Subject: Rover for our field trials

Hello,

Our university team needs a four-wheel planetary rover prototype for driving, handling and sampling trials on rough ground. We build one a year. Another group makes the arm, so you only have to carry it.

The arm weighs up to 15 kg and goes at the front. Its base plate takes four M6 screws, 280 mm apart across the rover and 130 mm fore and aft. It needs 24 V at up to 6 A, CAN and a brake line, through a six-pole M16 plug.

The rover must pass a 1.1 m door and be no longer than 1.2 m. Two of us lift it, so keep it under 40 kg without the arm.

With the arm on, it should reach 0.9 m/s on the flat and turn on the spot on grass, and briefly on paving. It should climb, descend, stop and hold on 25° slopes, up to 20 m of height in one go. All four wheels must stay on the ground when one stands 300 mm above the other three. We want 200 mm clear under the body. One charge should last 2 hours.

We drive it by radio, with the antenna's tip at least 1.4 m up. People around it must see its state from every side. An emergency stop must cut the drive power and hold the wheels without any software, and a key must lock the rover off. It works in dust, wet grass and showers, so the electronics should reach IP54.

Materials, bought parts and outside work should stay under €8,000. Our workshop turns, mills, welds, routs, cuts and bends sheet, forms plastics and prints in several materials. Suppliers nearby do extrusions, castings, mouldings, gears, grinding, coatings and circuit boards.

Could you send us a design that we can build this winter?

Regards,
The rover team

---

**What the ground asks of the wheels**

I start at the mass limit: 40 kg plus the 15 kg arm is 55 kg, or 540 N. On 25° the slope pulls with 540 × sin 25° = 228 N. If one axle had to hold all of it on 250 mm tyres, each of its wheels would need 228 / 2 × 0.125 = 14.3 N m. A turn on the spot asks more. I estimate 15.5 N m on grass and 21 on paving, both still to be tested.

So each wheel gets a drive of 16 N m rated and 25 N m peak, with a 16 N m brake. At 80 rpm the tyre runs at π × 0.25 × 80 / 60 = 1.05 m/s.

For kerbs I allow a 400 N blow at one wheel, about two and a half times the 160 N that a front wheel carries at rest.

**Turning without steering**

Steered wheels would spare the grass, but each needs an actuator, a steering pivot and wiring of its own. All of that counts against the €8,000 and the 40 kg. I let the rover skid and pay in wheel torque.

**Keeping four wheels down**

A rigid frame lifts a wheel on the first hump. Springs would need about 75 mm of travel at each wheel for the 300 mm case, and the body would sway as the arm moves. I choose two side rockers, tied so that the body takes the mean of their angles. With a 760 mm wheelbase, one wheel up by 300 mm turns its rocker by asin(300/760) = 23°, or 11.6° to each side of the body. I give ±15°.

A bevel-gear differential would tie them neatly, but it wants cut gears and the space where the electronics go. A flat bar on a pin under the frame, with two tie rods to horns on the rockers, does the same with bought rod ends. The arm's weight, 250 mm ahead of the pivots, puts 15 × 9.81 × 0.25 = 37 N m on the body, or 151 N in each rod over the 122 mm horns. The kerb's blow gives 400 × 0.38 / 0.122 = 1,250 N, so I size for 1.5 kN. That covers an arm whose centre of mass is up to 415 mm ahead of the pivots; for a longer reach, rods and bar must be worked out anew before release. The bar is 12 mm thick, because rods that push on its ends would twist a thin one aside. Both its arms meet polyurethane buffers together at the end of travel, so its pin is spared the blow.

Each rocker turns on two 6005 bearings on a 25 mm stainless shaft. With half the weight and a kerb's blow on one side, 670 N acts at the tyre, 163 mm outboard of the pivot block. That is 109 N m, or 79 MPa in the hollow shaft at the block's face. The block is a U, so it takes part of the twist that the slotted member would otherwise carry alone.

**A frame for one rover a year**

One a year pays for no die or mould, and the price aim speaks against a machined or bonded frame. I saw the frame from 40 × 40 slotted aluminium profile. The slots also take box, camera, mast and cable clamps without more drilling. The arm's 280 mm spacing puts the front rails 280 mm apart, with its screws in slot nuts. Both front rails and the member over the differential bar are the same 330 mm piece. Frame screws sit in counterbores that reach the profile's core, since the slot's lips would bend under them.

Beams and legs are 30 × 30 profile with two closed sides, because skidding twists them. Laser-cut 6061 plates, 4 mm thick at knees and feet, bolt them together, so nothing on the rockers is welded or needs straightening. The legs lean fore and aft by 27°, which gives the long wheelbase with a short beam.

**Drives at the feet of the legs**

Chains from motors in the frame would have to pass the pivots and run down every leg. I put a short 80 mm gear motor at the foot of each leg instead, with the wheel's bearings inside the rim. Hanging the wheel on its gearbox would save two bearings, but scrubbing sideways puts 160 × 0.125 = 20 N m on the hub. Two 6004 bearings take that as 20 / 0.022 = 910 N each, against a static rating near 5 kN. The wheel's middle plane lies between their centres. The motor turns the axle through four dowels that float by 0.2 mm in its output, so the axle's bearings alone locate it.

A drive flange is pressed onto the axle over a 6 mm key. At 25 N m the key's flank sees 25,000 / 9 / (22 × 2.5) = 50 MPa. Housing, rim and seal cap are turned from 6061, axle and flange from stainless steel. The rim is split so that the tyre slides on.

**Power, stopping and going downhill**

A 24 V, 20 Ah pack holds 480 Wh, which allows 240 W on average for two hours. Four motors at peak, the arm and 2.3 A of electronics draw 4 × 12.5 + 6 + 2.3 = 58 A, just under the 60 A fuse.

The stop button has two closed contacts. One feeds the contactor and the brake coils, the other lies in the brakes' return. A press cuts the drive rail and the springs apply the brakes, with no software involved. The key isolator takes the supply from the same chain.

Downhill, a diode keeps braking energy out of the pack. A chopper burns it in a 5 ohm resistor at 31 V, up to 31² / 5 = 192 W. The resistor bears 200 W for a minute and 100 W for good. At 10° full speed gives 540 × sin 10° × 1.05 = 98 W, which it still bears for good. On steeper slopes, read from the computer's inertial sensor, the controller holds the speed downhill to 0.4 m/s, forward or backward. At 0.4 m/s on 25°, 20 m of height takes 118 s.

**Box, mast and cables**

The box is one folded blank of 1.5 mm 5052 with welded corners, 280 mm wide so that it fits between the pivot blocks. A vacuum-formed ASA lid closes it on a foam gasket. A filter fan and an outlet filter cool it. Inside, a deck carries fuses, contactor, computer and our two circuit boards, so much of the wiring can be done on the bench.

Common switches and connectors have no rated seal and would miss IP54. So the stop station, the isolator, the breaker, the toggles, the charge socket and the connectors on the rockers are types rated IP54 or better, at some extra cost. The switch panel's cover lies on a foam gasket, and the panel's two floor screws are set in sealant. So are the motors' plus leads, where they loop out of the connectors on the rockers for a current clamp.

A 22 mm tube carries radio and antenna, and a three-tier light 66 mm across stands beside it, too wide for the mast to hide. A raised arm may hide it from the front, so a second lamp in the same three colours sits on the front member. It shares the tall light's outputs, and its lead is clipped under the right front rail. The radio's holder is printed in nylon.

Four motor cables leave through the floor, are clamped on the rear rails, and hang slack to plugs on the rockers. Each motor lead is tied on both sides of its knee. Its last run is at most 130 mm, too short to reach the tyre.

**Putting it together**

Slot nuts go in while the profiles' ends are still open, and the frame is squared on a flat table. Pivots, bar and buffers follow. Rockers are built aside with their drives, slid onto the shafts and held by one end screw each. Then come tie rods, wheels, box, mast and cables. A wheel comes off by six screws. The motor's screws are then reached through slots in the drive flange.

**Check against the brief**

The model that follows has no 24 V converter for the arm. Your answer on the arm's voltage decides whether it needs one, and holds up its release.

- Width: met, 990 mm over the valve caps, of 1,100. Length: met, 1,010 mm of 1,200.
- Mass: to be weighed. My estimates run from 32 to 36 kg.
- Arm: screws, plug and 6 A met, CAN and brake line too, by a pair of cores each; 24 V not held: a full pack of seven cells gives 7 × 4.2 = 29.4 V, and the arm shares the drive rail, which braking lifts to 31 V. Can it bear that? If not, its feed needs a 24 V converter for 24 × 6 = 144 W and a place for it in the box, at extra cost. The strength of the whole rover with 15 kg on, and its balance on a slope with the arm stretched out, are to be tested.
- Speed: met by the drives' rating, 1.05 m/s against 0.9.
- Turning: to be tested. On grass the margin is only 0.5 N m. Paving needs peak torque, so only short turns.
- Slopes: to be tested for grip. The brakes need 14.3 of their 16 N m. The 20 m descent is to be tested too. At 1.05 m/s the drives' own losses would have to take the 228 × 1.05 − 192 = 47 W that the resistor doesn't, so the controller holds the descent to 0.4 m/s: 228 × 0.4 = 91 W, which the resistor bears for good.
- One wheel up by 300 mm: met, 11.6° of 15°.
- Clearance: met under the body, 265 mm at the horns against 200. The feet beside the wheels hang to 70 mm.
- Two hours: to be tested. Steady climbing will shorten it. Electronics at 2.3 × 24 = 55 W and an arm at a steady 144 W would leave only 41 W of the 240 W for driving, so the pack's size must first be worked out from your arm's average draw.
- Antenna tip: met, 1,612 mm against 1,400. State light: met with the arm raised, since the front lamp's top is at 338 + 17 = 355 mm, below the arm's base at 358 mm. Whether an arm lowered ahead of that lamp leaves one of the two lights in view is to be tested.
- Stop and key: the circuit provides both; to be tested with the wheels raised.
- IP54: to be tested for the box, the switch panel and the sealant round the plus leads' loops. The stop station, the isolator, the breaker, the toggles and the connectors on the rockers meet it by their ratings, IP54 to IP67. The charge socket does so only with its cap on, the arm's socket with its cap or an equally rated plug. Motors, lights, camera and braking resistor are rated IP65 or IP67; the radio's rating is still to be asked of its maker.
- €8,000: not costed. Prices, and delivery times for this winter, must be gathered before release. Stock profile, laser-cut plate, skid steering and bought rod ends serve it.

One more point is open: the foot bolts' heads clear the tyre by only 5 to 6 mm, so a soft tyre may rub. Its bulge under load must be measured; if it reaches the heads, the wheels must move outward.

design.py (build123d, millimetres) builds the pieces and their assembly, and ends with product, the parts list, where each made piece names the folder of its shop programs. Its other words: bodies: what moves as one, the first standing still; joins: how the copies of a body hold; joints: a tree, each at 0 in the pose drawn; stops: copies that meet at the end of a range; loops: pins that close a linkage; rolls: how it runs on the floor; cables: drawn only; order: each copy with the way it comes from, and how far; show: about six seconds of the product at work; along: threaded on before the wire is fixed; carries: the load of its use; yearly: how many are made in a year; spec: the ratings, loads, sizes and flows of such a product; drives: what moves each axis; tools: tool points with their payload. Part 1 of 4:

FILE: design.py
"""Four-wheel skid-steered planetary rover: two rockers, a differential bar, four hub drives.

x runs across to the right, y forward, z up. The stop button is at the rear.
"""
from math import acos, asin, atan2, cos, degrees, hypot, radians, sin, tan

from build123d import *


# ---- Axes
TRACK, WHEELBASE = 870, 760
TYRE_D, TYRE_W = 250, 104
AXLE_Z = TYRE_D / 2
PIVOT_Z = 400
ROCK = 15  # travel of a rocker to each side
GEAR, RATED, PEAK, RPM = 50, 16, 25, 80  # N m at the wheel: a spot turn on grass with the payload asks 15.5
BRAKE_NM = 16
PAYLOAD, PAYLOAD_Y, PAYLOAD_PITCH = 15, 250, 130  # kg, on four M6 in the front rails

# ---- Frame: 40 x 40 profile with 8 mm slots
RAIL, SLOT, LIP, CORE = 40, 8.2, 2.2, 6.8
FRAME_Z = 338
FRAME_TOP, FRAME_UNDER = FRAME_Z + RAIL / 2, FRAME_Z - RAIL / 2
REAR_Y, REAR_RAIL_X = -365, 185
FRONT_RAIL_X = 140
REAR_RAIL_L = -REAR_Y - RAIL
SHORT_L = 2 * REAR_RAIL_X - RAIL
FRONT_Y = SHORT_L + RAIL
SINK_D, SINK = 14, 13  # counterbores that let the frame screws bear on the profile's core
BRACKET, BRACKET_W, BRACKET_T = 38, 36, 5  # corner brackets

# ---- Rockers: 30 x 30 profile with two closed sides, between plates
BEAM, BEAM_X, BEAM_Z = 30, 357, 330
LEAN = 27
MITRE = (90 - LEAN) / 2
KNEE_Y = WHEELBASE / 2 - (BEAM_Z - AXLE_Z) * tan(radians(LEAN))
LEG_GAP = 55  # from the axle to the leg's lower end
LEG_L = (BEAM_Z - AXLE_Z) / cos(radians(LEAN)) - LEG_GAP
PLATE_T = 4
GRIP = BEAM / 2 + PLATE_T
KNEE_ARM, KNEE_HOLES = 80, (28, 66)
FOOT_R, FOOT_ARM, FOOT_HOLES = 55, 118, (72, 104)
FOOT_PCD, FOOT_SCREWS = 99, 4

# ---- Rocker pivots
BLOCK_X, BLOCK_T, BLOCK_ROUND = (162, 262), 20, 12
SOLE_T, SOLE_FILLET = 14, 9  # joins a block's two uprights, so that a kerb's blow twists it and spares the slotted member
TONGUE_W, TONGUE_H = 8.1, 2  # keys each block into the slot
CHEEK_T, CHEEK_R, PAD_T, PAD_L = 5, 34, 10, 100
PAD_HOLES = (-35, 0, 35)
HUB_D, HUB_L, HUB_PCD, HUB_SCREWS = 64, BEAM + 2 * PAD_T, 56, 6
HUB_X = BEAM_X - HUB_L / 2
PIVOT_BEARING = (25, 47, 12)  # 6005-2RS
SHAFT_D, SHAFT_COLLAR = PIVOT_BEARING[0], 30
SHAFT_X = BLOCK_X[0] - BLOCK_T / 2
PIVOT_SPACER, PIVOT_SPACER_BORE = HUB_L - 2 * PIVOT_BEARING[2], 42
SPACER_COLLAR, SPACER_PLAY = 4, 0.6  # centres an inner spacer in the outer one until its shaft is in
WASHER_D, WASHER_T = 31, 4

# ---- Differential
HORN = 122
BAR_Y, BAR_MID, BAR_END, BALL_HOLE = -150, 34, 13, 8.2
BAR_T = 12  # stiff enough not to twist aside when the tie rods push on its ends
BALL_D, BALL_W, BALL_SPACER, EYE_REACH = 16, 12, 4, 36  # SI8 rod ends, ISO 12240-4 series K
ROD_X, ROD_Z = HUB_X - CHEEK_T - BALL_SPACER - BALL_W / 2, PIVOT_Z - HORN
ROD_ENGAGED = 12
ROD_L = -BAR_Y - 2 * (EYE_REACH - ROD_ENGAGED)
BAR_Z = ROD_Z + BALL_W / 2 + BALL_SPACER
PIN_D, PIN_FLANGE, PIN_FLANGE_T, PIN_SCREW_X = 16, 64, 10, 23
BUSH_D, BUSH_FLANGE_T, BUSH_L = 22, 3, 16
BUSH_Z = BAR_Z - BUSH_FLANGE_T
BUFFER_D, BUFFER_H, POST_D, POST_H, POST_LIP, POST_SINK = 34, 18, 20, 33, 2, 15
BAR_SWING = degrees(asin(HORN * sin(radians(ROCK)) / ROD_X))
BAR_EDGE = asin((BAR_MID - BAR_END) / ROD_X) - radians(BAR_SWING)
STOP_GAP = (BAR_MID + BUFFER_D / 2 - REAR_RAIL_X * sin(BAR_EDGE)) / cos(BAR_EDGE)
STOPS_Y = (BAR_Y - STOP_GAP, BAR_Y + STOP_GAP)  # both arms of the bar meet a buffer at once, which leaves its pin unloaded

# ---- Hub drives; stations are measured outward from the leg's inner face
LEG_X = BEAM_X - BEAM / 2
MOTOR_D, MOTOR_PILOT, MOTOR_FACE, MOTOR_PCD, MOTOR_SCREWS, MOTOR_TURN = 80, 50, 52, 70, 6, 30
OUTPUT_D, OUTPUT_FACE, OUTPUT_PCD, DOWELS = 44, 55, 35, 4
DOWEL_D, DOWEL_L, DOWEL_SEAT = 5, 14, 4.98  # pressed into reamed holes of the axle's flange, flush with its back
DOWEL_HOLE, DOWEL_HOLE_L, AXLE_GAP = 5.2, 6.5, 0.5  # the dowels float in the output's holes, so that the axle's bearings alone locate it
CAN_D, CAN_END, NOSE_D = 87, 60, 60
WHEEL_BEARING = (20, 42, 12)  # 6004-2RS
WHEEL_SPACER, WHEEL_SPACER_BORE, BEARING_AT = 10, 37, 69
BEARING_END = BEARING_AT + 2 * WHEEL_BEARING[2] + WHEEL_SPACER
NOSE_END, CAP_T, CAP_PCD, CAP_SCREWS = BEARING_END + 2, 8, 51, 3
SEAL = (30, 40, 7)  # DIN 3760
STUB_D, KEY_W, KEY_L, KEY_AT, KEY_DEPTH = 18, 6, 28, 119.5, 3.5  # DIN 6885 key, 50 MPa on its flank at peak torque
FLANGE_D, FLANGE_T, FLANGE_FACE, SPIGOT_D, SPIGOT_L = 70, 6, 130, 32, 7
LEAD_ANGLE, LEAD_AT, NOTCH_W, NOTCH_H, GROMMET_TIP = 118, 9, 14, 16, 70  # the motor's own lead leaves by an open notch
WHEEL_PCD, WHEEL_SCREWS, WEB_T = 58, 6, 12
WHEEL_MID = TRACK / 2 - LEG_X
SEAT_D, SEAT_W, RIM_D, RIM_T = 101.6, 88, 126, 4  # bead seat of a 4 inch rim
RIM_END, DISC_D, RING_PCD, RING_SCREWS = WHEEL_MID + SEAT_W / 2, 72, 90, 6
VALVE_ANGLE, VALVE_R, VALVE_SINK, VALVE_CLEAR = 60, 43.5, 9, 12  # the well takes the valve's socket spanner
VALVE_L, VALVE_BODY, VALVE_GUIDE = 24, 14, 9.5  # 10 mm of stem stand clear of the hub for a pump's chuck; the rim face backs the body against knocks
STEM_D, STEM_PITCH, STEM_THREAD, VALVE_CAP_T = 7.7, 0.794, 7, 1  # Schrader, ISO 4570 8V1
AIR_AT = RIM_END - VALVE_SINK - 8
TREAD_BLOCKS = 30

# ---- Electronics box and lid
BOX_W, BOX_L, BOX_H, BOX_Y = 280, 430, 112, -75
BOX_T, BOX_FLANGE, BOX_LIP = 1.5, 20, 7  # the rim reaches inward by the flange and outward by the lip
BOX_REAR, BOX_FRONT, BOX_TOP = BOX_Y - BOX_L / 2, BOX_Y + BOX_L / 2, FRAME_TOP + BOX_H
BOX_SCREWS = [(x, y) for y in (0, BAR_Y) for x in (100, -100)]
FLOOR_STUDS = [(85, 108), (-85, 108), (107, -214), (-107, -190)]  # hold the deck
GASKET_T, GASKET_SET, GASKET_SPACER_D = 3, 2, 9  # free and squeezed
LID_T, LID_OVER, LID_SKIRT, LID_CROWN = 2.3, 10, 9, 27
LID_GASKET_T, LID_GASKET_SET = 6, 4  # free and squeezed; it follows a rim that welding has bowed
LID_Z, LID_INSET, LID_PITCH = BOX_TOP + LID_GASKET_SET, 12, (150, 160)
LID_SCREWS = [*[(s * (BOX_W / 2 - LID_INSET), t * LID_PITCH[1]) for s in (1, -1) for t in (1, 0, -1)], *[(s * LID_PITCH[0] / 2, t * (BOX_L / 2 - LID_INSET)) for s in (1, -1) for t in (1, -1)]]
DRIVE_GLANDS = [(x, -42) for x in (68, 38, 8, -22)]
FLOOR_GLANDS = CHARGE_GLAND, RADIO_GLAND, RESISTOR_GLAND, CAMERA_GLAND, LAMP_GLAND = (90, -244), (12, -248), (50, -246), (-28, 122), (95, -34)
LIGHT_GLAND, SWITCH_GLAND = (-152, 384), (-162, 402)  # y and z on the right and the left wall
STOP_AT, STOP_SIZE, STOP_SCREW, STOP_STROKE = (-40, 415), 68, 24, 5  # x and z on the rear wall
KEY_SWITCH_AT, KEY_SWITCH_D, KEY_SWITCH_EAR = (55, 430), 42, 30
PAYLOAD_SOCKET, FAN_AT = (-20, 447), (50, 414)  # x and z on the front wall
OUTLET_AT, VENT, GRILLE = (-226, 414), 62, (72, 10)  # y and z on the left wall; body and grille of both filters
LEAD_HOLE, UNIT_THREAD = 12, 10  # behind the stop station

# ---- Inside the box
DECK_W, DECK_REAR, DECK_FRONT, DECK_T, DECK_EDGE = 236, -268, 118, 2, 16
DECK_Z = FRAME_TOP + BOX_T
DECK_TOP = DECK_Z + DECK_T
BATTERY, BATTERY_Y = (226, 86, 75), 52
STRAP_X, STRAP_W, STRAP_T, STRAP_FOOT, STRAP_STUD, CUSHION_T = 55, 25, 1.5, 22, 58, 2
FUSE_AT, FUSE_EAR = (100, -90), 32
CONTROL_FUSE_AT, CONTROL_FUSE_EAR = (-64, -152), 19
CONTACTOR_AT, CONTACTOR_EAR = (78, -186), 28
CONVERTER_AT, CONVERTER_EAR = (20, -195), 29
COMPUTER_AT, COMPUTER_EAR = (-58, -216), 49
DIODE_AT, DIODE_EAR = (-177, 435), 37  # y and z on the right wall, which cools it
VOLTS, MOTOR_PEAK_A, PAYLOAD_A, RESISTOR_OHMS, BRAKE_W = 24, 12.5, 6, 5, 4
STANDOFF, BOARD_T, BOARD_INSET = 10, 1.6, 4.5
BOARD_Z = DECK_Z + STANDOFF
POWER_BOARD, POWER_AT = (116, 92), (23, -112)
MOTOR_PLUGS, PAYLOAD_PLUG, BRANCH_X, BRANCH_Y, BRANCH_PITCH = ("J2", "J3", "J4", "J5"), "J8", 44, 22, 20
BRANCHES = {ref: (BRANCH_X - k * BRANCH_PITCH, BRANCH_Y) for k, ref in enumerate((*MOTOR_PLUGS, PAYLOAD_PLUG))}
POWER_PLUGS = {"J1": (36, -33), "J6": (10, -33), "J7": (-51, 24.5), "J9": (-14, -39), **BRANCHES}
CONTROL_BOARD, CONTROL_AT = (72, 118), (-77, -76)
CONTROL_PLUGS = {"J1": (19, -51), "J2": (29, -12), "J3": (-26, -36), "J4": (-16, -52), "J5": (0, -52), "J6": (14, 51), "J7": (29, -36), "J8": (-28, 36), "J10": (-8, 51)}

# ---- Mast, stack light and rear fittings
MAST_D, MAST_WALL, MAST_X, MAST_TOP = 22, 2.5, 192, 1198
CLAMP_R, CLAMP_H, CLAMP_SLIT, CLAMP_SCREWS = 15, 30, 2, (-22, -44)
MAST_Y, MAST_Z = REAR_Y - RAIL / 2 - CLAMP_R, FRAME_Z - CLAMP_H / 2
MAST_EXIT_Z = 425
SHELF_T, SHELF_Z, SHELF_GAP, SHELF_SCREWS, SHELF_SCREW_Z = 3, 477, 17, (-218, -182), 446
SHELF_X = BOX_W / 2 + SHELF_GAP
COLLAR_D, COLLAR_H = 34, 10
LIGHT_AT, LIGHT_D, LIGHT_PCD = (191, -314), 66, 50
LIGHT_BASE, LIGHT_TIERS = 100, (63, 60, 76)
LIGHT_PANEL, LIGHT_CAP = (-140, 100), 10  # the sunk panel in the base: from, and through, in degrees
LENS_FLUTES = 18
RADIO_D, RADIO_L, HOLDER_H, HOLDER_SOCKET, HOLDER_SCREW = 44, 138, 46, 30, 18
HOLDER_Z = MAST_TOP - HOLDER_SOCKET
RADIO_Z = HOLDER_Z + HOLDER_H
SPINE_T, SPINE_W, BAND_W, BANDS = 5, 12, 8, (22, 124)
ANTENNA_D, ANTENNA_L, ANTENNA_SOCKET, RADIO_NECK = 22, 260, 18, 10
PANEL, PANEL_X, PANEL_WALL = (92, 40, 62), -151, 3
PANEL_SCREWS, PANEL_BOSS, PANEL_TIP = (-17, 10), 4.5, 5  # the screws through its floor are set in sealant, which isn't drawn
TOGGLES, TOGGLE_Z, BREAKER_X, BREAKER_Z = (-30, -5), 30, 27, 38
CHARGE_X, CHARGE_T = 90, 16
JUNCTION, JUNCTION_Y, JUNCTION_EAR, JUNCTION_PLUG = (30, 96, 26), -118, 56, 20
TIE_Y, TIE_W = 150, 4.8
KNEE_TIE, LEG_TIE = 47, 56  # from the knee, between the plates' bolts
KNEE_FLARE, LEG_FLARE = 1.2, 0.2  # what the knee plates' inner curve adds under these ties
LEAD_ON_BEAM, LEAD_ON_LEG = 7.5, 10.5  # from the middle: a motor's lead lies beside the beam's slot, and beside the nuts on the leg's inner face
TRUNK_CLAMP, TRUNK_CLAMP_Y, TRUNK_PITCH = (16, 30, 12), -70, 16  # on top of each rear rail, well above the differential bar
CLIP_Y, CLIP_X, CLIP_REACH, CLIP_R = 240, -90, 11, 4  # hold the camera's lead under the left front rail and the front member
CAMERA, CAMERA_EAR, CAMERA_EAR_T = (48, 36, 22), 31, 4  # on the front member, ahead of the payload
LAMP, LAMP_X, LAMP_EAR, LAMP_CLIPS_Y = (40, 34, 20), 90, 27, (100, 270)  # beside the camera, where a raised arm can't hide it; its lead is clipped under the right front rail
RESISTOR, RESISTOR_X, RESISTOR_EAR = (110, 34, 15), -40, 62  # inside the rear member, which cools it

# ---- Threads and standard parts
# Bolts and studs take nylon-insert nuts; screws in tapped metal and in slot nuts get medium thread locker, which isn't drawn
PITCH = {3: 0.5, 4: 0.7, 5: 0.8, 6: 1, 8: 1.25, 12: 1.5, 16: 1.5}
TAP_DRILL = {3: 2.5, 4: 3.3, 5: 4.2, 6: 5, 8: 6.8, 12: 10.5}
CLEAR = {3: 3.4, 4: 4.5, 5: 5.5, 6: 6.6, 8: 9}
CAP_HEAD = {3: (5.5, 2.5), 4: (7, 3), 5: (8.5, 4), 6: (10, 5), 8: (13, 6)}  # ISO 4762: head, key
BUTTON_HEAD = {3: (5.7, 1.65, 2), 4: (7.6, 2.2, 2.5), 5: (9.5, 2.75, 3), 6: (10.5, 3.3, 4), 8: (14, 4.4, 5)}  # ISO 7380: head, height, key
LOCKNUT = {4: (7, 3.2, 5), 5: (8, 4.7, 6.2), 6: (10, 5.2, 7), 8: (13, 6.8, 9.2)}  # ISO 10511: flats, hexagon, height
THIN_NUT = {6: (10, 3.2), 8: (13, 4), 12: (18, 6), 16: (24, 8)}  # ISO 4035: flats, height
GLAND = {12: (15, 16.7, 22), 16: (19, 21.2, 25)}  # flats, cap, height
TRUNK_D, LEAD_D = 7, 5  # a motor's six-core cable, and the others that pass through glands
SEAL_WASHER = {4: (11, 1.5), 6: (11, 1)}  # across, thick
CLINCH_HOLE, STANDOFF_HOLE = 5.4, 4.2
EDGE_BREAK = 0.3  # milled on the cut edges of the frame and the differential bar, which are too long to tumble; it isn't drawn

UP = (Align.CENTER, Align.CENTER, Align.MIN)
DOWN = (Align.CENTER, Align.CENTER, Align.MAX)


# ---------------------------------------------------------------- sketches and tools used by several pieces
def half_section(*corners):
    """Half the section of a round piece on XZ. A corner is (r, z), or (r, z, chamfer)."""
    with BuildSketch() as sketch:
        Polygon(*[c[:2] for c in corners], align=None)
        for r, z, size in (c for c in corners if len(c) == 3):
            chamfer(sketch.vertices().sort_by_distance((r, z))[0], size)
    return Plane.XZ * sketch.sketch


def wrapped(*circles):
    """The outline that a string takes round circles (x, y, r), given counter-clockwise."""
    pairs = list(zip(circles, circles[1:] + circles[:1]))
    normals = [atan2(b[1] - a[1], b[0] - a[0]) - acos((a[2] - b[2]) / hypot(b[0] - a[0], b[1] - a[1])) for a, b in pairs]
    on = lambda c, angle: (c[0] + c[2] * cos(angle), c[1] + c[2] * sin(angle))
    with BuildSketch() as sketch:
        with BuildLine():
            for k, (a, b) in enumerate(pairs):
                turn = (normals[k] - normals[k - 1]) % radians(360)
                ThreePointArc(on(a, normals[k - 1]), on(a, normals[k] - turn / 2), on(a, normals[k]))
                Line(on(a, normals[k]), on(b, normals[k]))
        make_face()
    return sketch.sketch


def profile(size):
    """Section of the slotted profile on YZ. The rockers' has chambers in place of two slots, since a skid turn twists it."""
    half, cavity, depth, void, skin = size / 2, *{40: (22, 12.6, 5.4, 0), 30: (16.5, 9, 3, 1.6)}[size]
    floor, web = half - depth, 1.4
    side = [(half + 1, SLOT / 2), (half - LIP, SLOT / 2), (half - LIP, cavity / 2), (cavity / 2 + web, cavity / 2), (floor, floor - web)]
    with BuildSketch() as sketch:
        RectangleRounded(size, size, 2)
        for turn, room in ((0, side), (90, [(half - skin, cavity / 2), *side[3:]] if skin else side)):
            with PolarLocations(0, 2, turn):
                Polygon(*room, *[(u, -v) for u, v in reversed(room)], align=None, mode=Mode.SUBTRACT)
        with GridLocations(size - void - 3.6, size - void - 3.6, 2, 2):
            RectangleRounded(void, void, 0.8, mode=Mode.SUBTRACT)
        Circle(CORE / 2, mode=Mode.SUBTRACT)
    return Plane.YZ * sketch.sketch


def folded(points, thickness):
    """Section of a bent strip along a centre line; the inside radius is one thickness."""
    with BuildSketch() as sketch:
        with BuildLine():
            FilletPolyline(*points, radius=1.5 * thickness)
            offset(amount=thickness / 2, side=Side.BOTH, kind=Kind.ARC)
        make_face()
        for end, before in ((points[0], points[1]), (points[-1], points[-2])):
            way = degrees(atan2(end[1] - before[1], end[0] - before[0]))
            with Locations(Location(end, way)):
                Rectangle(thickness, 2 * thickness, align=(Align.MIN, Align.CENTER), mode=Mode.SUBTRACT)
    return sketch.sketch


def drill_depth(size, depth):
    """How deep the tap drill's full diameter goes under a blind thread."""
    return depth + 3 * PITCH[size]


def tapped(size, depth):
    """The room of a blind tapped hole, from z = 0 downward."""
    r, bottom = TAP_DRILL[size] / 2, drill_depth(size, depth)
    with BuildPart() as hole:
        revolve(half_section((0, 0), (0, -bottom - 0.6 * r), (r, -bottom), (r, -depth), (size / 2, -depth), (size / 2, 0)), Axis.Z)
    return hole.part


def sunk(depth):
    """The room of a frame screw across a profile, its head at +z."""
    with BuildPart() as hole:
        Cylinder(CLEAR[8] / 2, RAIL)
        with Locations((0, 0, RAIL / 2)):
            Cylinder(SINK_D / 2, depth, align=DOWN)
    return hole.part


def ring(bore, outside, length, edge=0.3):
    with BuildPart() as part:
        revolve(half_section((bore / 2, 0, edge), (outside / 2, 0, edge), (outside / 2, length, edge), (bore / 2, length, edge)), Axis.Z)
    return part.part


def collared(bore, outside, length, room):
    """An inner bearing spacer, with a collar that runs free in the outer spacer's bore."""
    r, low, high = (room - SPACER_PLAY) / 2, (length - SPACER_COLLAR) / 2, (length + SPACER_COLLAR) / 2
    with BuildPart() as part:
        revolve(half_section((bore / 2, 0, 0.3), (outside / 2, 0, 0.3), (outside / 2, low), (r, low, 0.5), (r, high, 0.5), (outside / 2, high),
                             (outside / 2, length, 0.3), (bore / 2, length, 0.3)), Axis.Z)
    return part.part


def hexagon(flats, z=0):
    with BuildSketch(Plane.XY.offset(z)) as sketch:
        RegularPolygon(flats / 2, 6, major_radius=False)
    return sketch.sketch


def circle_of(diameter, count, start=0, z=0):
    """Places on a bolt circle."""
    return [Rot(0, 0, start + 360 * k / count) * Pos(diameter / 2, 0, z) for k in range(count)]


def facing(at, way, x_dir=None):
    """A place whose z points along way."""
    return Plane(origin=at, z_dir=way, x_dir=x_dir or ((0, 1, 0) if way[0] else (1, 0, 0))).location


def corners(size, inset):
    return [(s * (size[0] / 2 - inset), t * (size[1] / 2 - inset)) for s in (1, -1) for t in (1, -1)]


# ---------------------------------------------------------------- frame
FRAME_THREAD = 22


def member(length, tapped_ends=False, sinks=()):
    """A length of frame profile along x. sinks: (x, the turn about x that brings +z to the counterbore, its depth)."""
    with BuildPart() as part:
        extrude(profile(RAIL), length / 2, both=True)
        for end in (1, -1) if tapped_ends else ():
            with Locations(facing((end * length / 2, 0, 0), (end, 0, 0))):
                Cylinder(4, FRAME_THREAD, align=DOWN, mode=Mode.SUBTRACT)
        for x, turn, depth in sinks:
            with Locations(Pos(x, 0, 0) * Rot(turn, 0, 0)):
                add(sunk(depth), mode=Mode.SUBTRACT)
    return part.part


REAR_SINKS = [(s * REAR_RAIL_X, 90, SINK) for s in (1, -1)]
FRONT_SINKS = [(s * FRONT_RAIL_X, -90, SINK) for s in (1, -1)]
CENTRE_SINKS = [(s * x, turn, SINK) for x, turn in ((REAR_RAIL_X, -90), (FRONT_RAIL_X, 90), (BLOCK_X[0], 180), (BLOCK_X[1], 180)) for s in (1, -1)]
RAIL_SINKS = [(BAR_Y - REAR_Y / 2, 90, SINK), *[(y - REAR_Y / 2, turn, POST_SINK) for y in STOPS_Y for turn in (0, 180)]]


def make_rear_member():
    return member(2 * REAR_RAIL_X + RAIL, sinks=REAR_SINKS)


def make_front_member():
    return member(2 * FRONT_RAIL_X + RAIL, sinks=FRONT_SINKS)


def make_centre_member():
    return member(2 * BLOCK_X[1] + BLOCK_T + 6, sinks=CENTRE_SINKS)


def make_rear_rail():
    return member(REAR_RAIL_L, True, RAIL_SINKS)


def make_short_member():  # the two front rails and the member over the differential bar
    return member(SHORT_L, True)


def make_corner_bracket():  # bought with the profile
    with BuildPart() as part:
        with BuildSketch():
            Polygon((0, 0), (BRACKET, 0), (BRACKET, BRACKET_T), (BRACKET_T, BRACKET), (0, BRACKET), align=None)
        extrude(amount=BRACKET_W / 2, both=True)
        with Locations((BRACKET_T, BRACKET_T, 0)):
            Box(BRACKET, BRACKET, BRACKET_W - 6, align=(Align.MIN, Align.MIN, Align.CENTER), mode=Mode.SUBTRACT)
        with Locations(facing((RAIL / 2, 0, 0), (0, 1, 0)), facing((0, RAIL / 2, 0), (1, 0, 0))):
            Cylinder(CLEAR[6] / 2, BRACKET_T, align=UP, mode=Mode.SUBTRACT)
    return part.part


NUT_TOP, NUT_BOTTOM = -0.4, -7.6


def make_slot_nut(size):  # for the 8 mm slot, along x; z = 0 is the profile's face
    side = [(3.9, NUT_TOP), (3.9, -LIP), (7.5, -LIP), (7.5, -5), (5, NUT_BOTTOM)]
    with BuildPart() as part:
        with BuildSketch(Plane.YZ):
            Polygon(*side, *[(-u, v) for u, v in reversed(side)], align=None)
        extrude(amount=8, both=True)
        Cylinder(size / 2, 20, mode=Mode.SUBTRACT)
    return part.part


# ---------------------------------------------------------------- rocker pivots
BLOCK_THREAD, END_THREAD, HUB_THREAD, GROOVE_W = 20, 16, 11, 7
UPRIGHT, BLOCK_FOOT = (BLOCK_X[1] - BLOCK_X[0]) / 2, FRAME_TOP - PIVOT_Z


def block_side(bottom):
    """The pivot block from the side, on YZ: two uprights on a sole that reaches down to bottom."""
    with BuildSketch() as sketch:
        with Locations((bottom, 0)):
            Rectangle(RAIL / 2 - bottom, 2 * UPRIGHT + BLOCK_T, align=(Align.MIN, Align.CENTER))
        with Locations((BLOCK_FOOT + SOLE_T, 0)):
            RectangleRounded(2 * RAIL, 2 * UPRIGHT - BLOCK_T, SOLE_FILLET, align=(Align.MIN, Align.CENTER), mode=Mode.SUBTRACT)
    return Plane.YZ * sketch.sketch


def make_pivot_block():
    with BuildPart() as part:
        extrude(block_side(BLOCK_FOOT), RAIL / 2, both=True)
        fillet(part.edges().filter_by(Axis.Z).group_by(Axis.Y)[-1], BLOCK_ROUND)
        with Locations((0, BLOCK_FOOT, 0)):
            Box(TONGUE_W, TONGUE_H, 2 * UPRIGHT + BLOCK_T, align=(Align.CENTER, Align.MAX, Align.CENTER))
        Hole(SHAFT_D / 2)
        chamfer(part.faces().sort_by(Axis.Z)[-1].inner_wires()[0].edges(), 0.5)
        with Locations(*[facing((0, BLOCK_FOOT, z), (0, -1, 0)) for z in (UPRIGHT, -UPRIGHT)]):
            add(tapped(8, BLOCK_THREAD), mode=Mode.SUBTRACT)
            Cylinder(CLEAR[8] / 2, TONGUE_H, align=UP, mode=Mode.SUBTRACT)
        with Locations(*[facing((0, 0, z), (0, 1, 0)) for z in (UPRIGHT, -UPRIGHT)]):
            Cylinder(3, RAIL, align=UP, mode=Mode.SUBTRACT)  # M6 set screws
    return part.part


SHAFT_SHOULDER, SHAFT_SEAT = BLOCK_X[1] + BLOCK_T / 2 - SHAFT_X, HUB_X - SHAFT_X
SHAFT_L = SHAFT_SEAT + HUB_L - 0.5
SHAFT_BORE, SHAFT_BORE_L = 14, 160  # lightens the shaft


def make_pivot_shaft():
    slip, r, collar = SHAFT_D / 2 - 0.015, SHAFT_D / 2, SHAFT_COLLAR / 2
    groove = (BLOCK_T - GROOVE_W) / 2, (BLOCK_T + GROOVE_W) / 2
    with BuildPart() as part:
        revolve(half_section((SHAFT_BORE / 2, 0), (slip, 0, 1), (slip, groove[0]), (r - 1, groove[0]), (r - 1, groove[1]), (slip, groove[1]),
                             (slip, SHAFT_SHOULDER), (collar, SHAFT_SHOULDER, 0.5), (collar, SHAFT_SEAT, 0.5), (r, SHAFT_SEAT), (r, SHAFT_L, 1),
                             (0, SHAFT_L), (0, SHAFT_BORE_L + 0.18 * SHAFT_BORE), (SHAFT_BORE / 2, SHAFT_BORE_L)), Axis.Z)
        with Locations((0, 0, SHAFT_L)):
            add(tapped(8, END_THREAD), mode=Mode.SUBTRACT)
    return part.part


def make_pivot_hub():
    with BuildPart() as part:
        add(ring(PIVOT_BEARING[1], HUB_D, HUB_L, 0.5))
        with Locations(*circle_of(HUB_PCD, HUB_SCREWS, z=HUB_L), *[p * Rot(180, 0, 0) for p in circle_of(HUB_PCD, HUB_SCREWS)]):
            add(tapped(4, HUB_THREAD), mode=Mode.SUBTRACT)
    return part.part


def make_pivot_inner_spacer():  # faced to one length with the outer spacer
    return collared(PIVOT_BEARING[0] + 0.2, 30, PIVOT_SPACER, PIVOT_SPACER_BORE)


def make_pivot_outer_spacer():
    return ring(PIVOT_SPACER_BORE, PIVOT_BEARING[1] - 0.2, PIVOT_SPACER)


def make_end_washer():
    return ring(CLEAR[8], WASHER_D, WASHER_T, 0.5)


def cheek(tip, tip_r, tip_hole=0):
    """A rocker's side plate about the pivot, reaching down to a round tip."""
    x, y = PAD_L / 2 - 6, BEAM_Z - PIVOT_Z - BEAM / 2 + 6
    with BuildPart() as part:
        with BuildSketch():
            add(wrapped((0, 0, CHEEK_R), (-x, y + BEAM - 12, 6), (-x, y, 6), (0, -tip, tip_r), (x, y, 6), (x, y + BEAM - 12, 6)))
            Circle(21, mode=Mode.SUBTRACT)  # keeps the bearing's outer ring in the hub
            with PolarLocations(HUB_PCD / 2, HUB_SCREWS):
                Circle(CLEAR[4] / 2, mode=Mode.SUBTRACT)
            with Locations(*[(u, BEAM_Z - PIVOT_Z) for u in PAD_HOLES]):
                Circle(CLEAR[6] / 2, mode=Mode.SUBTRACT)
            if tip_hole:
                with Locations((0, -tip)):
                    Circle(tip_hole / 2, mode=Mode.SUBTRACT)
        extrude(amount=CHEEK_T)
    return part.part


def make_horn_cheek():
    return cheek(HORN, BAR_END, BALL_HOLE)


def make_outer_cheek():
    return cheek(88, 10)


def make_cheek_pad():
    with BuildPart() as part:
        with BuildSketch():
            RectangleRounded(PAD_L, BEAM, 6)
            with Locations(*[(u, 0) for u in PAD_HOLES]):
                Circle(7.5 / 2, mode=Mode.SUBTRACT)
        extrude(amount=PAD_T)
    return part.part


# ---------------------------------------------------------------- rockers
BEAM_HOLES = sorted([*PAD_HOLES, *[s * (KNEE_Y - u) for u in KNEE_HOLES for s in (1, -1)]])
LEG_HOLES = sorted([*[u - LEG_GAP for u in FOOT_HOLES], *[LEG_L - u for u in KNEE_HOLES]])
KNEE_BOLTS = [*[(-u, 0) for u in KNEE_HOLES], *[(u * sin(radians(LEAN)), -u * cos(radians(LEAN))) for u in KNEE_HOLES]]


def make_beam():
    with BuildPart() as part:
        extrude(profile(BEAM), KNEE_Y + BEAM, both=True)
        for end in (1, -1):
            split(bisect_by=Plane((end * KNEE_Y, 0, 0), z_dir=(end * cos(radians(MITRE)), -sin(radians(MITRE)), 0)), keep=Keep.BOTTOM)
        with Locations(*[(u, 0) for u in BEAM_HOLES]):
            Cylinder(CLEAR[6] / 2, BEAM, mode=Mode.SUBTRACT)
    return part.part


def make_leg():
    with BuildPart() as part:
        extrude(profile(BEAM), LEG_L + BEAM, dir=(1, 0, 0))
        split(bisect_by=Plane((LEG_L, 0, 0), z_dir=(cos(radians(MITRE)), -sin(radians(MITRE)), 0)), keep=Keep.BOTTOM)
        with Locations(*[(u, 0) for u in LEG_HOLES]):
            Cylinder(CLEAR[6] / 2, BEAM, mode=Mode.SUBTRACT)
    return part.part


def make_knee_plate():
    half, skew = BEAM / 2, BEAM / 2 * tan(radians(MITRE))
    down, out = Vector(sin(radians(LEAN)), -cos(radians(LEAN))), Vector(cos(radians(LEAN)), sin(radians(LEAN)))
    outline = [((-KNEE_ARM, half), 4), ((-KNEE_ARM, -half), 4), ((-skew, -half), 80), (down * KNEE_ARM - out * half, 4), (down * KNEE_ARM + out * half, 4), ((skew, half), 4)]
    with BuildPart() as part:
        with BuildSketch() as sketch:
            Polygon(*[p for p, _ in outline], align=None)
            for corner, radius in outline:
                fillet(sketch.vertices().sort_by_distance(corner)[0], radius)
            with Locations(*KNEE_BOLTS):
                Circle(CLEAR[6] / 2, mode=Mode.SUBTRACT)
        extrude(amount=PLATE_T)
    return part.part


def foot_plate(opening):
    with BuildPart() as part:
        with BuildSketch() as sketch:
            Circle(FOOT_R)
            Rectangle(BEAM, FOOT_ARM, align=(Align.CENTER, Align.MIN))
            fillet(sketch.vertices().filter_by(lambda v: BEAM < v.Y < FOOT_R), 45)
            fillet(sketch.vertices().group_by(Axis.Y)[-1], 4)
            with PolarLocations(FOOT_PCD / 2, FOOT_SCREWS):
                Circle(CLEAR[4] / 2, mode=Mode.SUBTRACT)
            with Locations(*[(0, u) for u in FOOT_HOLES]):
                Circle(CLEAR[6] / 2, mode=Mode.SUBTRACT)
            if opening:
                Circle(opening / 2, mode=Mode.SUBTRACT)
        extrude(amount=PLATE_T)
    return part.part


def make_inner_foot_plate():
    return foot_plate(0)


def make_outer_foot_plate():
    return foot_plate(CAN_D + 0.4)


# ---------------------------------------------------------------- hub drives
FOOT_THREAD, CAP_THREAD, STUB_THREAD, RING_THREAD = 9.5, 10, 15, 14
HOUSING_D, AXLE_FLANGE_T, SEAT_LEAD_IN = 2 * FOOT_R - 2, 8, 0.3
AXLE_START, AXLE_END = OUTPUT_FACE + AXLE_GAP, FLANGE_FACE + SPIGOT_L - 0.5
HOUSING_BORE, POCKET_R, POCKET_W, POCKET_DEPTH, POCKET_LUG = 88, 45.5, 10, 24, 12  # the pockets' round ends are centred so many degrees from each foot screw
WAIST_D, WAIST, AXLE_BORE, AXLE_BORE_L = 50, (72, 89), 12, 40  # these lighten the housing's nose and the axle


def housing_pockets():
    with BuildSketch() as sketch:
        with BuildLine(mode=Mode.PRIVATE):
            arc = CenterArc((0, 0), POCKET_R, POCKET_LUG, 360 / FOOT_SCREWS - 2 * POCKET_LUG)
        with PolarLocations(0, FOOT_SCREWS):
            SlotArc(arc, POCKET_W)
    return sketch.sketch


def make_drive_housing():
    seat, room, bore, nose = WHEEL_BEARING[1] / 2, MOTOR_D / 2 + 0.5, HOUSING_BORE / 2, NOSE_D / 2
    with BuildPart() as part:
        revolve(half_section((bore, 0, 0.5), (HOUSING_D / 2, 0, 0.5), (HOUSING_D / 2, BEAM, 0.5), (CAN_D / 2, BEAM), (CAN_D / 2, CAN_END, 1), (nose, CAN_END),
                             (nose, WAIST[0]), (WAIST_D / 2, WAIST[0]), (WAIST_D / 2, WAIST[1]), (nose, WAIST[1]),
                             (nose, NOSE_END, 0.5), (seat, NOSE_END, 0.5), (seat, BEARING_AT), (18.5, BEARING_AT), (18.5, BEARING_AT - 3),
                             (MOTOR_PILOT / 2, BEARING_AT - 3), (MOTOR_PILOT / 2, MOTOR_FACE, 0.5), (room, MOTOR_FACE), (room, POCKET_DEPTH + 3), (bore, POCKET_DEPTH)), Axis.Z)
        extrude(housing_pockets(), POCKET_DEPTH, dir=(0, 0, 1), mode=Mode.SUBTRACT)
        with Locations(*circle_of(FOOT_PCD, FOOT_SCREWS, z=BEAM), *[p * Rot(180, 0, 0) for p in circle_of(FOOT_PCD, FOOT_SCREWS)]):
            add(tapped(4, FOOT_THREAD), mode=Mode.SUBTRACT)
        with Locations(*circle_of(CAP_PCD, CAP_SCREWS, z=NOSE_END)):
            add(tapped(4, CAP_THREAD), mode=Mode.SUBTRACT)
        with Locations(*circle_of(MOTOR_PCD, MOTOR_SCREWS, MOTOR_TURN, MOTOR_FACE)):
            Cylinder(CLEAR[4] / 2, CAN_END - MOTOR_FACE, align=UP, mode=Mode.SUBTRACT)
        with Locations(LEAD_TURN):  # open toward the foot plate, so that the lead goes in with its plug and grommet on
            Box(HOUSING_D, NOTCH_W, NOTCH_H, align=(Align.MIN, Align.CENTER, Align.MIN), mode=Mode.SUBTRACT)
    return part.part


LEAD_TURN = Rot(0, 0, LEAD_ANGLE)
MOTOR_BACK_D, MOTOR_THREAD, LEAD_BOSS = 70, 8, 39


def make_actuator_case():  # brushless motor and planetary gear; spring brake, encoder and driver under the back cover
    with BuildPart() as part:
        revolve(half_section((0, 2), (MOTOR_BACK_D / 2, 2, 1), (MOTOR_BACK_D / 2, 16), (MOTOR_D / 2, 16, 1.5), (MOTOR_D / 2, MOTOR_FACE, 1), (MOTOR_PILOT / 2 - 0.02, MOTOR_FACE),
                             (MOTOR_PILOT / 2 - 0.02, MOTOR_FACE + 2, 0.5), (OUTPUT_D / 2 + 0.05, MOTOR_FACE + 2), (OUTPUT_D / 2 + 0.05, OUTPUT_FACE - 12), (0, OUTPUT_FACE - 12)), Axis.Z)
        with Locations(LEAD_TURN * facing((0, 0, LEAD_AT), (1, 0, 0))):
            Cylinder(5.5, LEAD_BOSS, align=UP)  # its lead is potted in here
        with Locations(*circle_of(MOTOR_PCD, MOTOR_SCREWS, MOTOR_TURN, MOTOR_FACE)):
            Cylinder(2, MOTOR_THREAD + 2, align=DOWN, mode=Mode.SUBTRACT)
    return part.part


def make_motor_grommet():  # slides into the notch with its lead; the notch's flanks and the inner foot plate squeeze it
    half, lip, outer = NOTCH_W / 2 + 0.3, NOTCH_W / 2 + 2.5, HOUSING_D / 2
    inner = POCKET_R + POCKET_W / 2 - 0.9
    side = [(inner - 2.5, lip), (inner, lip), (inner, half), (outer - 0.5, half), (outer - 0.5, lip), (outer + 2.5, lip)]
    with BuildPart() as part:
        with BuildSketch(Plane.XY.offset(-0.5)):
            Polygon(*[(u, -v) for u, v in side], *reversed(side), align=None)
        extrude(amount=NOTCH_H + 0.5)
        with Locations(facing((outer, 0, LEAD_AT), (1, 0, 0))):
            Cone(6.5, 4.5, GROMMET_TIP - outer, align=UP)
            Cylinder(TRUNK_D / 2, GROMMET_TIP, mode=Mode.SUBTRACT)
    return part.part


def make_actuator_output():
    with BuildPart() as part:
        with Locations((0, 0, OUTPUT_FACE)):
            Cylinder(OUTPUT_D / 2, 12, align=DOWN)
        with Locations(*circle_of(OUTPUT_PCD, DOWELS, z=OUTPUT_FACE)):
            Cylinder(DOWEL_HOLE / 2, DOWEL_HOLE_L, align=DOWN, mode=Mode.SUBTRACT)
    return part.part


def make_axle():
    r, stub, flange = WHEEL_BEARING[0] / 2, STUB_D / 2 + 0.01, AXLE_START + AXLE_FLANGE_T  # the drive flange is pressed on, so that it can't rock on its key
    hollow = AXLE_START + AXLE_BORE_L
    with BuildPart() as part:
        revolve(half_section((0, hollow + 0.18 * AXLE_BORE), (AXLE_BORE / 2, hollow), (AXLE_BORE / 2, AXLE_START), (OUTPUT_D / 2, AXLE_START, 0.5), (OUTPUT_D / 2, flange, 0.5),
                             (13, flange), (13, BEARING_AT, 0.3), (r, BEARING_AT), (r, BEARING_END - 0.5, 0.5), (stub, BEARING_END - 0.5), (stub, AXLE_END, 0.8), (0, AXLE_END)), Axis.Z)
        with Locations((0, 0, AXLE_END)):
            add(tapped(6, STUB_THREAD), mode=Mode.SUBTRACT)
        with Locations(*circle_of(OUTPUT_PCD, DOWELS, z=AXLE_START)):
            Cylinder(DOWEL_SEAT / 2, AXLE_FLANGE_T, align=UP, mode=Mode.SUBTRACT)
            Cone(DOWEL_SEAT / 2 + SEAT_LEAD_IN, DOWEL_SEAT / 2, SEAT_LEAD_IN, align=UP, mode=Mode.SUBTRACT)
        with BuildSketch(Plane.YZ.offset(STUB_D / 2 - KEY_DEPTH)):
            with Locations((0, KEY_AT)):
                SlotOverall(KEY_L + 0.2, KEY_W, rotation=90)
        extrude(amount=KEY_W, mode=Mode.SUBTRACT)
    return part.part


def make_dowel():
    with BuildPart() as part:
        revolve(half_section((0, 0), (DOWEL_D / 2, 0, 0.5), (DOWEL_D / 2, DOWEL_L, 0.5), (0, DOWEL_L)), Axis.Z)
    return part.part


def make_key():
    with BuildPart() as part:
        with BuildSketch(Plane.YZ):
            SlotOverall(KEY_L, KEY_W - 0.02, rotation=90)
        extrude(amount=KEY_W)
    return part.part


def make_wheel_inner_spacer():  # faced to one length with the outer spacer
    return collared(WHEEL_BEARING[0] + 0.2, 25, WHEEL_SPACER, WHEEL_SPACER_BORE)


def make_wheel_outer_spacer():
    return ring(WHEEL_SPACER_BORE, WHEEL_BEARING[1] - 0.2, WHEEL_SPACER)


def make_seal_cap():  # bedded on flange sealant, like the inner foot plate; the film isn't drawn
    spigot, floor = WHEEL_BEARING[1] / 2 - 0.03, CAP_T - SEAL[2]
    with BuildPart() as part:
        revolve(half_section((18, BEARING_END - NOSE_END), (spigot, BEARING_END - NOSE_END, 0.4), (spigot, 0), (NOSE_D / 2, 0, 0.3), (NOSE_D / 2, CAP_T, 0.3),
                             (SEAL[1] / 2, CAP_T, 0.5), (SEAL[1] / 2, floor), (18, floor)), Axis.Z)
        with PolarLocations(CAP_PCD / 2, CAP_SCREWS):
            Hole(CLEAR[4] / 2)
    return part.part


def make_shaft_seal():
    bore, outside, width = SEAL[0] / 2, SEAL[1] / 2, SEAL[2]
    with BuildPart() as part:
        revolve(half_section((outside, 0), (outside, width), (bore + 0.6, width), (bore - 0.2, 2), (bore + 1.2, 1), (bore + 1.8, width - 1.5), (outside - 1.5, width - 1.5), (outside - 1.5, 0)), Axis.Z)
    return part.part


KEYWAY_TO = STUB_D / 2 + 2.8
SEAL_LAND, RELIEF_W = (BEARING_END + 1, BEARING_END + 12), 4  # plunge-ground for the seal's lip, with a run-out for the wheel
FLANGE_SLOT, FLANGE_SLOT_R = 12, 25  # a straight driver passes through these to the motor's screws


def make_drive_flange():
    bore, back, end = STUB_D / 2, FLANGE_FACE - FLANGE_T, FLANGE_FACE + SPIGOT_L
    land, relief = SEAL[0] / 2, SEAL_LAND[1] + RELIEF_W
    with BuildPart() as part:
        revolve(half_section((bore, BEARING_END, 0.5), (13.5, BEARING_END), (13.5, SEAL_LAND[0]), (land, SEAL_LAND[0], 1), (land, SEAL_LAND[1]), (land - 0.5, SEAL_LAND[1]),
                             (land - 0.5, relief), (land + 1, relief), (land + 1, back), (FLANGE_D / 2, back, 0.5),
                             (FLANGE_D / 2, FLANGE_FACE, 0.5), (SPIGOT_D / 2 - 0.03, FLANGE_FACE), (SPIGOT_D / 2 - 0.03, end, 1), (bore, end, 0.5)), Axis.Z)
        with Locations((0, 0, BEARING_END)):
            Box(KEYWAY_TO, KEY_W, end - BEARING_END, align=(Align.MIN, Align.CENTER, Align.MIN), mode=Mode.SUBTRACT)
        with Locations(*circle_of(WHEEL_PCD, WHEEL_SCREWS, z=back)):
            Cylinder(3, FLANGE_T, align=UP, mode=Mode.SUBTRACT)
        with BuildSketch(Plane.XY.offset(back)):
            with PolarLocations(FLANGE_D / 2, MOTOR_SCREWS, MOTOR_TURN):
                SlotCenterToCenter(FLANGE_D - 2 * FLANGE_SLOT_R, FLANGE_SLOT)
        extrude(amount=FLANGE_T, mode=Mode.SUBTRACT)
    return part.part


def make_hub_washer():
    return ring(CLEAR[6], 28, 3, 0.5)


# ---------------------------------------------------------------- wheels
AIR_D, VALVE_THREAD = 2.5, 7.5


def make_rim():
    start, face = WHEEL_MID - SEAT_W / 2, FLANGE_FACE + WEB_T
    bore, thick, step = SEAT_D / 2 - 2.5, VALVE_R - 4, FLANGE_D / 2 + 0.5
    with BuildPart() as part:
        revolve(half_section((bore, start - RIM_T, 1), (RIM_D / 2, start - RIM_T, 1), (RIM_D / 2, start, 1), (SEAT_D / 2, start), (SEAT_D / 2, RIM_END, 1), (DISC_D / 2, RIM_END),
                             (DISC_D / 2, face, 0.5), (SPIGOT_D / 2, face, 1), (SPIGOT_D / 2, FLANGE_FACE, 0.5), (step, FLANGE_FACE), (step, FLANGE_FACE - 4, 0.5),
                             (thick, FLANGE_FACE - 4), (thick, AIR_AT - 3), (bore, AIR_AT - 8)), Axis.Z)
        with Locations(*circle_of(WHEEL_PCD, WHEEL_SCREWS, z=FLANGE_FACE)):
            Cylinder(CLEAR[6] / 2, WEB_T, align=UP, mode=Mode.SUBTRACT)
        with Locations(*circle_of(RING_PCD, RING_SCREWS, 30, RIM_END)):
            add(tapped(5, RING_THREAD), mode=Mode.SUBTRACT)
        with Locations(VALVE_PLACE):  # the valve's well and thread, and the air's way into the tyre
            Cylinder(VALVE_CLEAR / 2, VALVE_SINK, align=UP, mode=Mode.SUBTRACT)
            add(tapped(5, VALVE_THREAD), mode=Mode.SUBTRACT)
        with Locations(AIR_PLACE):
            Cylinder(AIR_D / 2, SEAT_D / 2 - VALVE_R, align=DOWN, mode=Mode.SUBTRACT)
    return part.part


VALVE_PLACE = Rot(0, 0, VALVE_ANGLE) * Pos(VALVE_R, 0, RIM_END - VALVE_SINK)
AIR_PLACE = Rot(0, 0, VALVE_ANGLE) * Pos(SEAT_D / 2, 0, AIR_AT) * Rot(0, 90, 0)


def make_rim_face():
    bore, r = DISC_D / 2 + 0.1, RIM_D / 2
    with BuildPart() as part:
        revolve(half_section((bore, 0, 0.5), (r, 0, 1), (r, RIM_T + 3, 1.5), (r - 6, RIM_T + 3), (r - 10, RIM_T), (bore, RIM_T)), Axis.Z)
        with PolarLocations(RING_PCD / 2, RING_SCREWS, 30):
            Hole(CLEAR[5] / 2)
        with PolarLocations(VALVE_R, 1, VALVE_ANGLE):
            Hole(VALVE_GUIDE / 2)
    return part.part


BEAD_D = 99.4  # stretched onto the rim's seat


def carcass(wall=0):
    """Section of the tyre on XZ; with a wall, its air room."""
    r, w, bead, less = TYRE_D / 2 - wall, TYRE_W / 2 - wall, SEAT_W / 2 - 2 * wall, 0.3 * wall
    with BuildSketch() as sketch:
        with BuildLine():
            Polyline((RIM_D / 2, -bead), (BEAD_D / 2, -bead), (BEAD_D / 2, bead), (RIM_D / 2, bead))
            for s in (1, -1):
                ThreePointArc((RIM_D / 2, s * bead), (75, s * (w - 2 - less)), (88, s * w))
                TangentArc((88, s * w), (r - 2, s * 20), tangent=(1, 0))
            ThreePointArc((r - 2, 20), (r, 0), (r - 2, -20))
        make_face()
    return Plane.XZ * sketch.sketch


def make_tyre():
    with BuildPart() as part:
        revolve(carcass(), Axis.Z)
        revolve(carcass(5.5), Axis.Z, mode=Mode.SUBTRACT)
        for z in (-19, -6.5, 6.5, 19):
            groove = TYRE_D / 2 - 2 - 2 * (z / 20) ** 2
            revolve(half_section((groove, z - 1.2), (TYRE_D, z - 1.2), (TYRE_D, z + 1.2), (groove, z + 1.2)), Axis.Z, mode=Mode.SUBTRACT)
        with BuildSketch(Plane.XZ, mode=Mode.PRIVATE) as sipe:
            with BuildLine():
                ThreePointArc((120, 23), (112.5, 38), (100, 49))
                Polyline((100, 49), (100, 60), (135, 60), (135, 23), (120, 23))
            make_face()
        with PolarLocations(0, TREAD_BLOCKS):
            add([extrude(f, 1.8, both=True, mode=Mode.PRIVATE) for f in (sipe.sketch, sipe.sketch.mirror(Plane.XY).rotate(Axis.Z, 180 / TREAD_BLOCKS))], mode=Mode.SUBTRACT)
    return part.part


def make_valve():
    with BuildPart() as part:
        Cylinder(2.5, 6, align=DOWN)
        extrude(hexagon(8), VALVE_BODY)
        Cylinder(STEM_D / 2, VALVE_L, align=UP)
        Cylinder(1.2, 12, mode=Mode.SUBTRACT)
    return part.part


def make_valve_cap():
    with BuildPart() as part:
        revolve(half_section((0, 0), (STEM_D / 2, 0), (STEM_D / 2, -STEM_THREAD), (5, -STEM_THREAD), (5, VALVE_CAP_T, 0.8), (0, VALVE_CAP_T)), Axis.Z)
    return part.part

# ---------------------------------------------------------------- differential
PIN_L = FRAME_UNDER - BUSH_Z + 0.2
ROD_THREAD = 24
BAR_HOLES = [(55, 34), (100, 30), (142, 26), (222, 18), (255, 14)]  # from the middle, and across; they lighten the bar


def make_differential_bar():
    with BuildPart() as part:
        with BuildSketch():
            add(wrapped((ROD_X, 0, BAR_END), (0, 0, BAR_MID), (-ROD_X, 0, BAR_END), (0, 0, BAR_MID)))
            Circle(BUSH_D / 2, mode=Mode.SUBTRACT)
            with Locations((ROD_X, 0), (-ROD_X, 0)):
                Circle(BALL_HOLE / 2, mode=Mode.SUBTRACT)
            for x, d in BAR_HOLES:
                with PolarLocations(x, 2):
                    Circle(d / 2, mode=Mode.SUBTRACT)
        extrude(amount=BAR_T)
    return part.part


def make_bar_pin():
    r, shoulder = PIN_D / 2 - 0.04, FRAME_UNDER - BUSH_Z - BUSH_L  # the bush closes by 0.03 when it is pressed in
    with BuildPart() as part:
        revolve(half_section((0, 0), (PIN_FLANGE / 2, 0, 0.5), (PIN_FLANGE / 2, PIN_FLANGE_T, 0.5), (14, PIN_FLANGE_T), (14, shoulder - 0.1, 0.5), (r, shoulder - 0.1), (r, PIN_L, 0.8), (0, PIN_L)), Axis.Z)
        with Locations((0, 0, PIN_L)):
            add(tapped(8, END_THREAD), mode=Mode.SUBTRACT)
        with PolarLocations(PIN_SCREW_X, 2):
            Hole(CLEAR[8] / 2)
    return part.part


def make_bar_bush():
    r = BUSH_D / 2 + 0.03  # pressed into the bar
    with BuildPart() as part:
        revolve(half_section((PIN_D / 2, 0, 0.5), (15, 0, 0.3), (15, BUSH_FLANGE_T, 0.3), (r, BUSH_FLANGE_T), (r, BUSH_L, 0.5), (PIN_D / 2, BUSH_L, 0.5)), Axis.Z)
    return part.part


def make_tie_rod():  # M8 at both ends; its length is set in half turns of a rod end, and locked by the jam nuts
    with BuildPart() as part:
        revolve(half_section((0, 0), (4, 0, 0.8), (4, ROD_L, 0.8), (0, ROD_L)), Axis.Z)
    return part.part


def make_rod_end():
    with BuildPart() as part:
        Cylinder(12, 9)
        with Locations(facing((10, 0, 0), (1, 0, 0))):
            Cylinder(6.25, EYE_REACH - 10, align=UP)
        extrude(facing((EYE_REACH - 6, 0, 0), (1, 0, 0)) * hexagon(13), 6)
        Sphere(BALL_D / 2 + 0.02, mode=Mode.SUBTRACT)
        with Locations(facing((EYE_REACH, 0, 0), (1, 0, 0))):
            Cylinder(4, 17, align=DOWN, mode=Mode.SUBTRACT)
    return part.part


def make_rod_end_ball():
    with BuildPart() as part:
        Sphere(BALL_D / 2)
        Box(BALL_D, BALL_D, BALL_W, mode=Mode.INTERSECT)
        Hole(4)
    return part.part


def make_ball_spacer():
    return ring(BALL_HOLE, 12, BALL_SPACER)


POST_SPIGOT, POST_THREAD = POST_SINK - 0.5, 22


def make_stop_post():  # its spigot sits in the rail and takes the bar's blow
    spigot, lip, end = SINK_D / 2 - 0.05, POST_D / 2 + 1.5, POST_H + POST_LIP
    with BuildPart() as part:
        revolve(half_section((0, -POST_SPIGOT), (spigot, -POST_SPIGOT, 0.5), (spigot, 0), (15, 0, 0.5), (15, POST_H - BUFFER_H, 0.5), (POST_D / 2, POST_H - BUFFER_H),
                             (POST_D / 2, POST_H), (lip, POST_H), (lip, end, 1), (0, end)), Axis.Z)
        with Locations(facing((0, 0, -POST_SPIGOT), (0, 0, -1))):
            add(tapped(8, POST_THREAD), mode=Mode.SUBTRACT)
    return part.part


def make_buffer():
    return ring(POST_D - 0.6, BUFFER_D, BUFFER_H, 1)  # stretched on over the post's lip


# ---------------------------------------------------------------- box and lid
# Openings of the box: (u, v, diameter); u is x or y in the product, v is y on the floor and z on a wall.
STOP_HOLES = corners((2 * STOP_SCREW, 2 * STOP_SCREW), 0)
STOP_SCREWS = [(STOP_AT[0] + x, STOP_AT[1] + z) for x, z in STOP_HOLES]
KEY_SWITCH_SCREWS = [(KEY_SWITCH_AT[0] + s * KEY_SWITCH_EAR, KEY_SWITCH_AT[1]) for s in (1, -1)]
DIODE_STUDS = [(DIODE_AT[0] + s * DIODE_EAR, DIODE_AT[1]) for s in (1, -1)]
FLOOR_HOLES = [*[(*p, CLEAR[6]) for p in BOX_SCREWS], *[(*p, 4) for p in FLOOR_STUDS], *[(*p, 16.3) for p in DRIVE_GLANDS], *[(*p, 12.3) for p in FLOOR_GLANDS]]
WALL_HOLES = {
    (0, -1): [(*STOP_AT, LEAD_HOLE), *[(*p, CLEAR[4]) for p in STOP_SCREWS], (*KEY_SWITCH_AT, KEY_SWITCH_D + 1), *[(*p, 5) for p in KEY_SWITCH_SCREWS]],
    (0, 1): [(*PAYLOAD_SOCKET, 16.3)],
    (1, 0): [(*LIGHT_GLAND, 12.3), *[(y, SHELF_SCREW_Z, 5) for y in SHELF_SCREWS], *[(*p, 4) for p in DIODE_STUDS]],
    (-1, 0): [(*SWITCH_GLAND, 12.3)],
}
WALL_WINDOWS, WINDOW = {(0, 1): FAN_AT, (-1, 0): OUTLET_AT}, VENT + 0.4  # air comes in over the battery and leaves by the computer
SEAM, RELIEF, WALL_H = 0.2, 3.5, BOX_H - BOX_T


def box_form(inset):
    """The box as a solid with its four bends, inset from the outside."""
    with BuildPart() as part:
        for plane, size, mode in ((Plane.XZ, BOX_W, Mode.ADD), (Plane.YZ, BOX_L, Mode.INTERSECT)):
            with BuildSketch(plane) as section:
                with Locations((0, inset)):
                    Rectangle(size - 2 * inset, WALL_H, align=(Align.CENTER, Align.MIN))
                fillet(section.vertices().group_by(Axis.Y)[0], 2 * BOX_T - inset)
            extrude(amount=BOX_L, both=True, mode=mode)
    return part.part


def make_box():
    # Folded from one blank. The upright corners and their reliefs are welded shut and dressed round before it is coated; the beads aren't drawn
    with BuildPart() as part:
        add(box_form(0))
        add(box_form(BOX_T), mode=Mode.SUBTRACT)
        with Locations(*corners((BOX_W, BOX_L), 0)):
            Box(2 * (BOX_T + SEAM), 2 * (BOX_T + SEAM), WALL_H, align=UP, mode=Mode.SUBTRACT)
            Box(2 * RELIEF, 2 * RELIEF, RELIEF, align=UP, mode=Mode.SUBTRACT)
        for x, y, d in FLOOR_HOLES:
            with Locations((x, y - BOX_Y, 0)):
                Cylinder(d / 2, 3 * BOX_T, mode=Mode.SUBTRACT)
        on_wall = lambda s, t, u, z: facing((s * BOX_W / 2 or u, t * BOX_L / 2 or u - BOX_Y, z - FRAME_TOP), (s, t, 0))
        for wall, holes in WALL_HOLES.items():
            for u, z, d in holes:
                with Locations(on_wall(*wall, u, z)):
                    Cylinder(d / 2, 3 * BOX_T, mode=Mode.SUBTRACT)
        with Locations(*[on_wall(*wall, *at) for wall, at in WALL_WINDOWS.items()]):
            Box(WINDOW, WINDOW, 3 * BOX_T, mode=Mode.SUBTRACT)
    return part.part


def make_box_rim():  # fillet-welded from outside, under its lip, while it is clamped to a flat table
    with BuildPart() as part:
        with BuildSketch():
            RectangleRounded(BOX_W + 2 * BOX_LIP, BOX_L + 2 * BOX_LIP, BOX_LIP + 3)
            RectangleRounded(BOX_W - 2 * BOX_FLANGE, BOX_L - 2 * BOX_FLANGE, 2, mode=Mode.SUBTRACT)
            with Locations(*LID_SCREWS):
                Circle(CLINCH_HOLE / 2, mode=Mode.SUBTRACT)
        extrude(amount=BOX_T)
    return part.part


def make_gasket():
    with BuildPart() as part:
        with BuildSketch():
            RectangleRounded(BOX_W + 2 * BOX_LIP - 2, BOX_L + 2 * BOX_LIP - 2, BOX_LIP + 2)
            RectangleRounded(BOX_W - 2 * BOX_FLANGE, BOX_L - 2 * BOX_FLANGE, 4, mode=Mode.SUBTRACT)
            with Locations(*LID_SCREWS):
                Circle(GASKET_SPACER_D / 2 + 0.2, mode=Mode.SUBTRACT)
        extrude(amount=LID_GASKET_T)
    return part.part


def wall_gasket(outline, opening, screws):
    with BuildPart() as part:
        with BuildSketch():
            add(outline)
            Circle(opening / 2, mode=Mode.SUBTRACT)
            with Locations(*screws):
                Circle(GASKET_SPACER_D / 2 + 0.2, mode=Mode.SUBTRACT)
        extrude(amount=GASKET_T)
    return part.part


def make_stop_gasket():
    return wall_gasket(RectangleRounded(STOP_SIZE, STOP_SIZE, 7), LEAD_HOLE, STOP_HOLES)


def make_isolator_gasket():
    return wall_gasket(isolator_flange(), KEY_SWITCH_D + 1, [(KEY_SWITCH_EAR, 0), (-KEY_SWITCH_EAR, 0)])


def make_gasket_spacer():  # the screws clamp through it, and it limits the squeeze to a third
    return ring(5.3, GASKET_SPACER_D, GASKET_SET, 0.2)


def make_lid_spacer():  # likewise
    return ring(5.3, GASKET_SPACER_D, LID_GASKET_SET, 0.2)
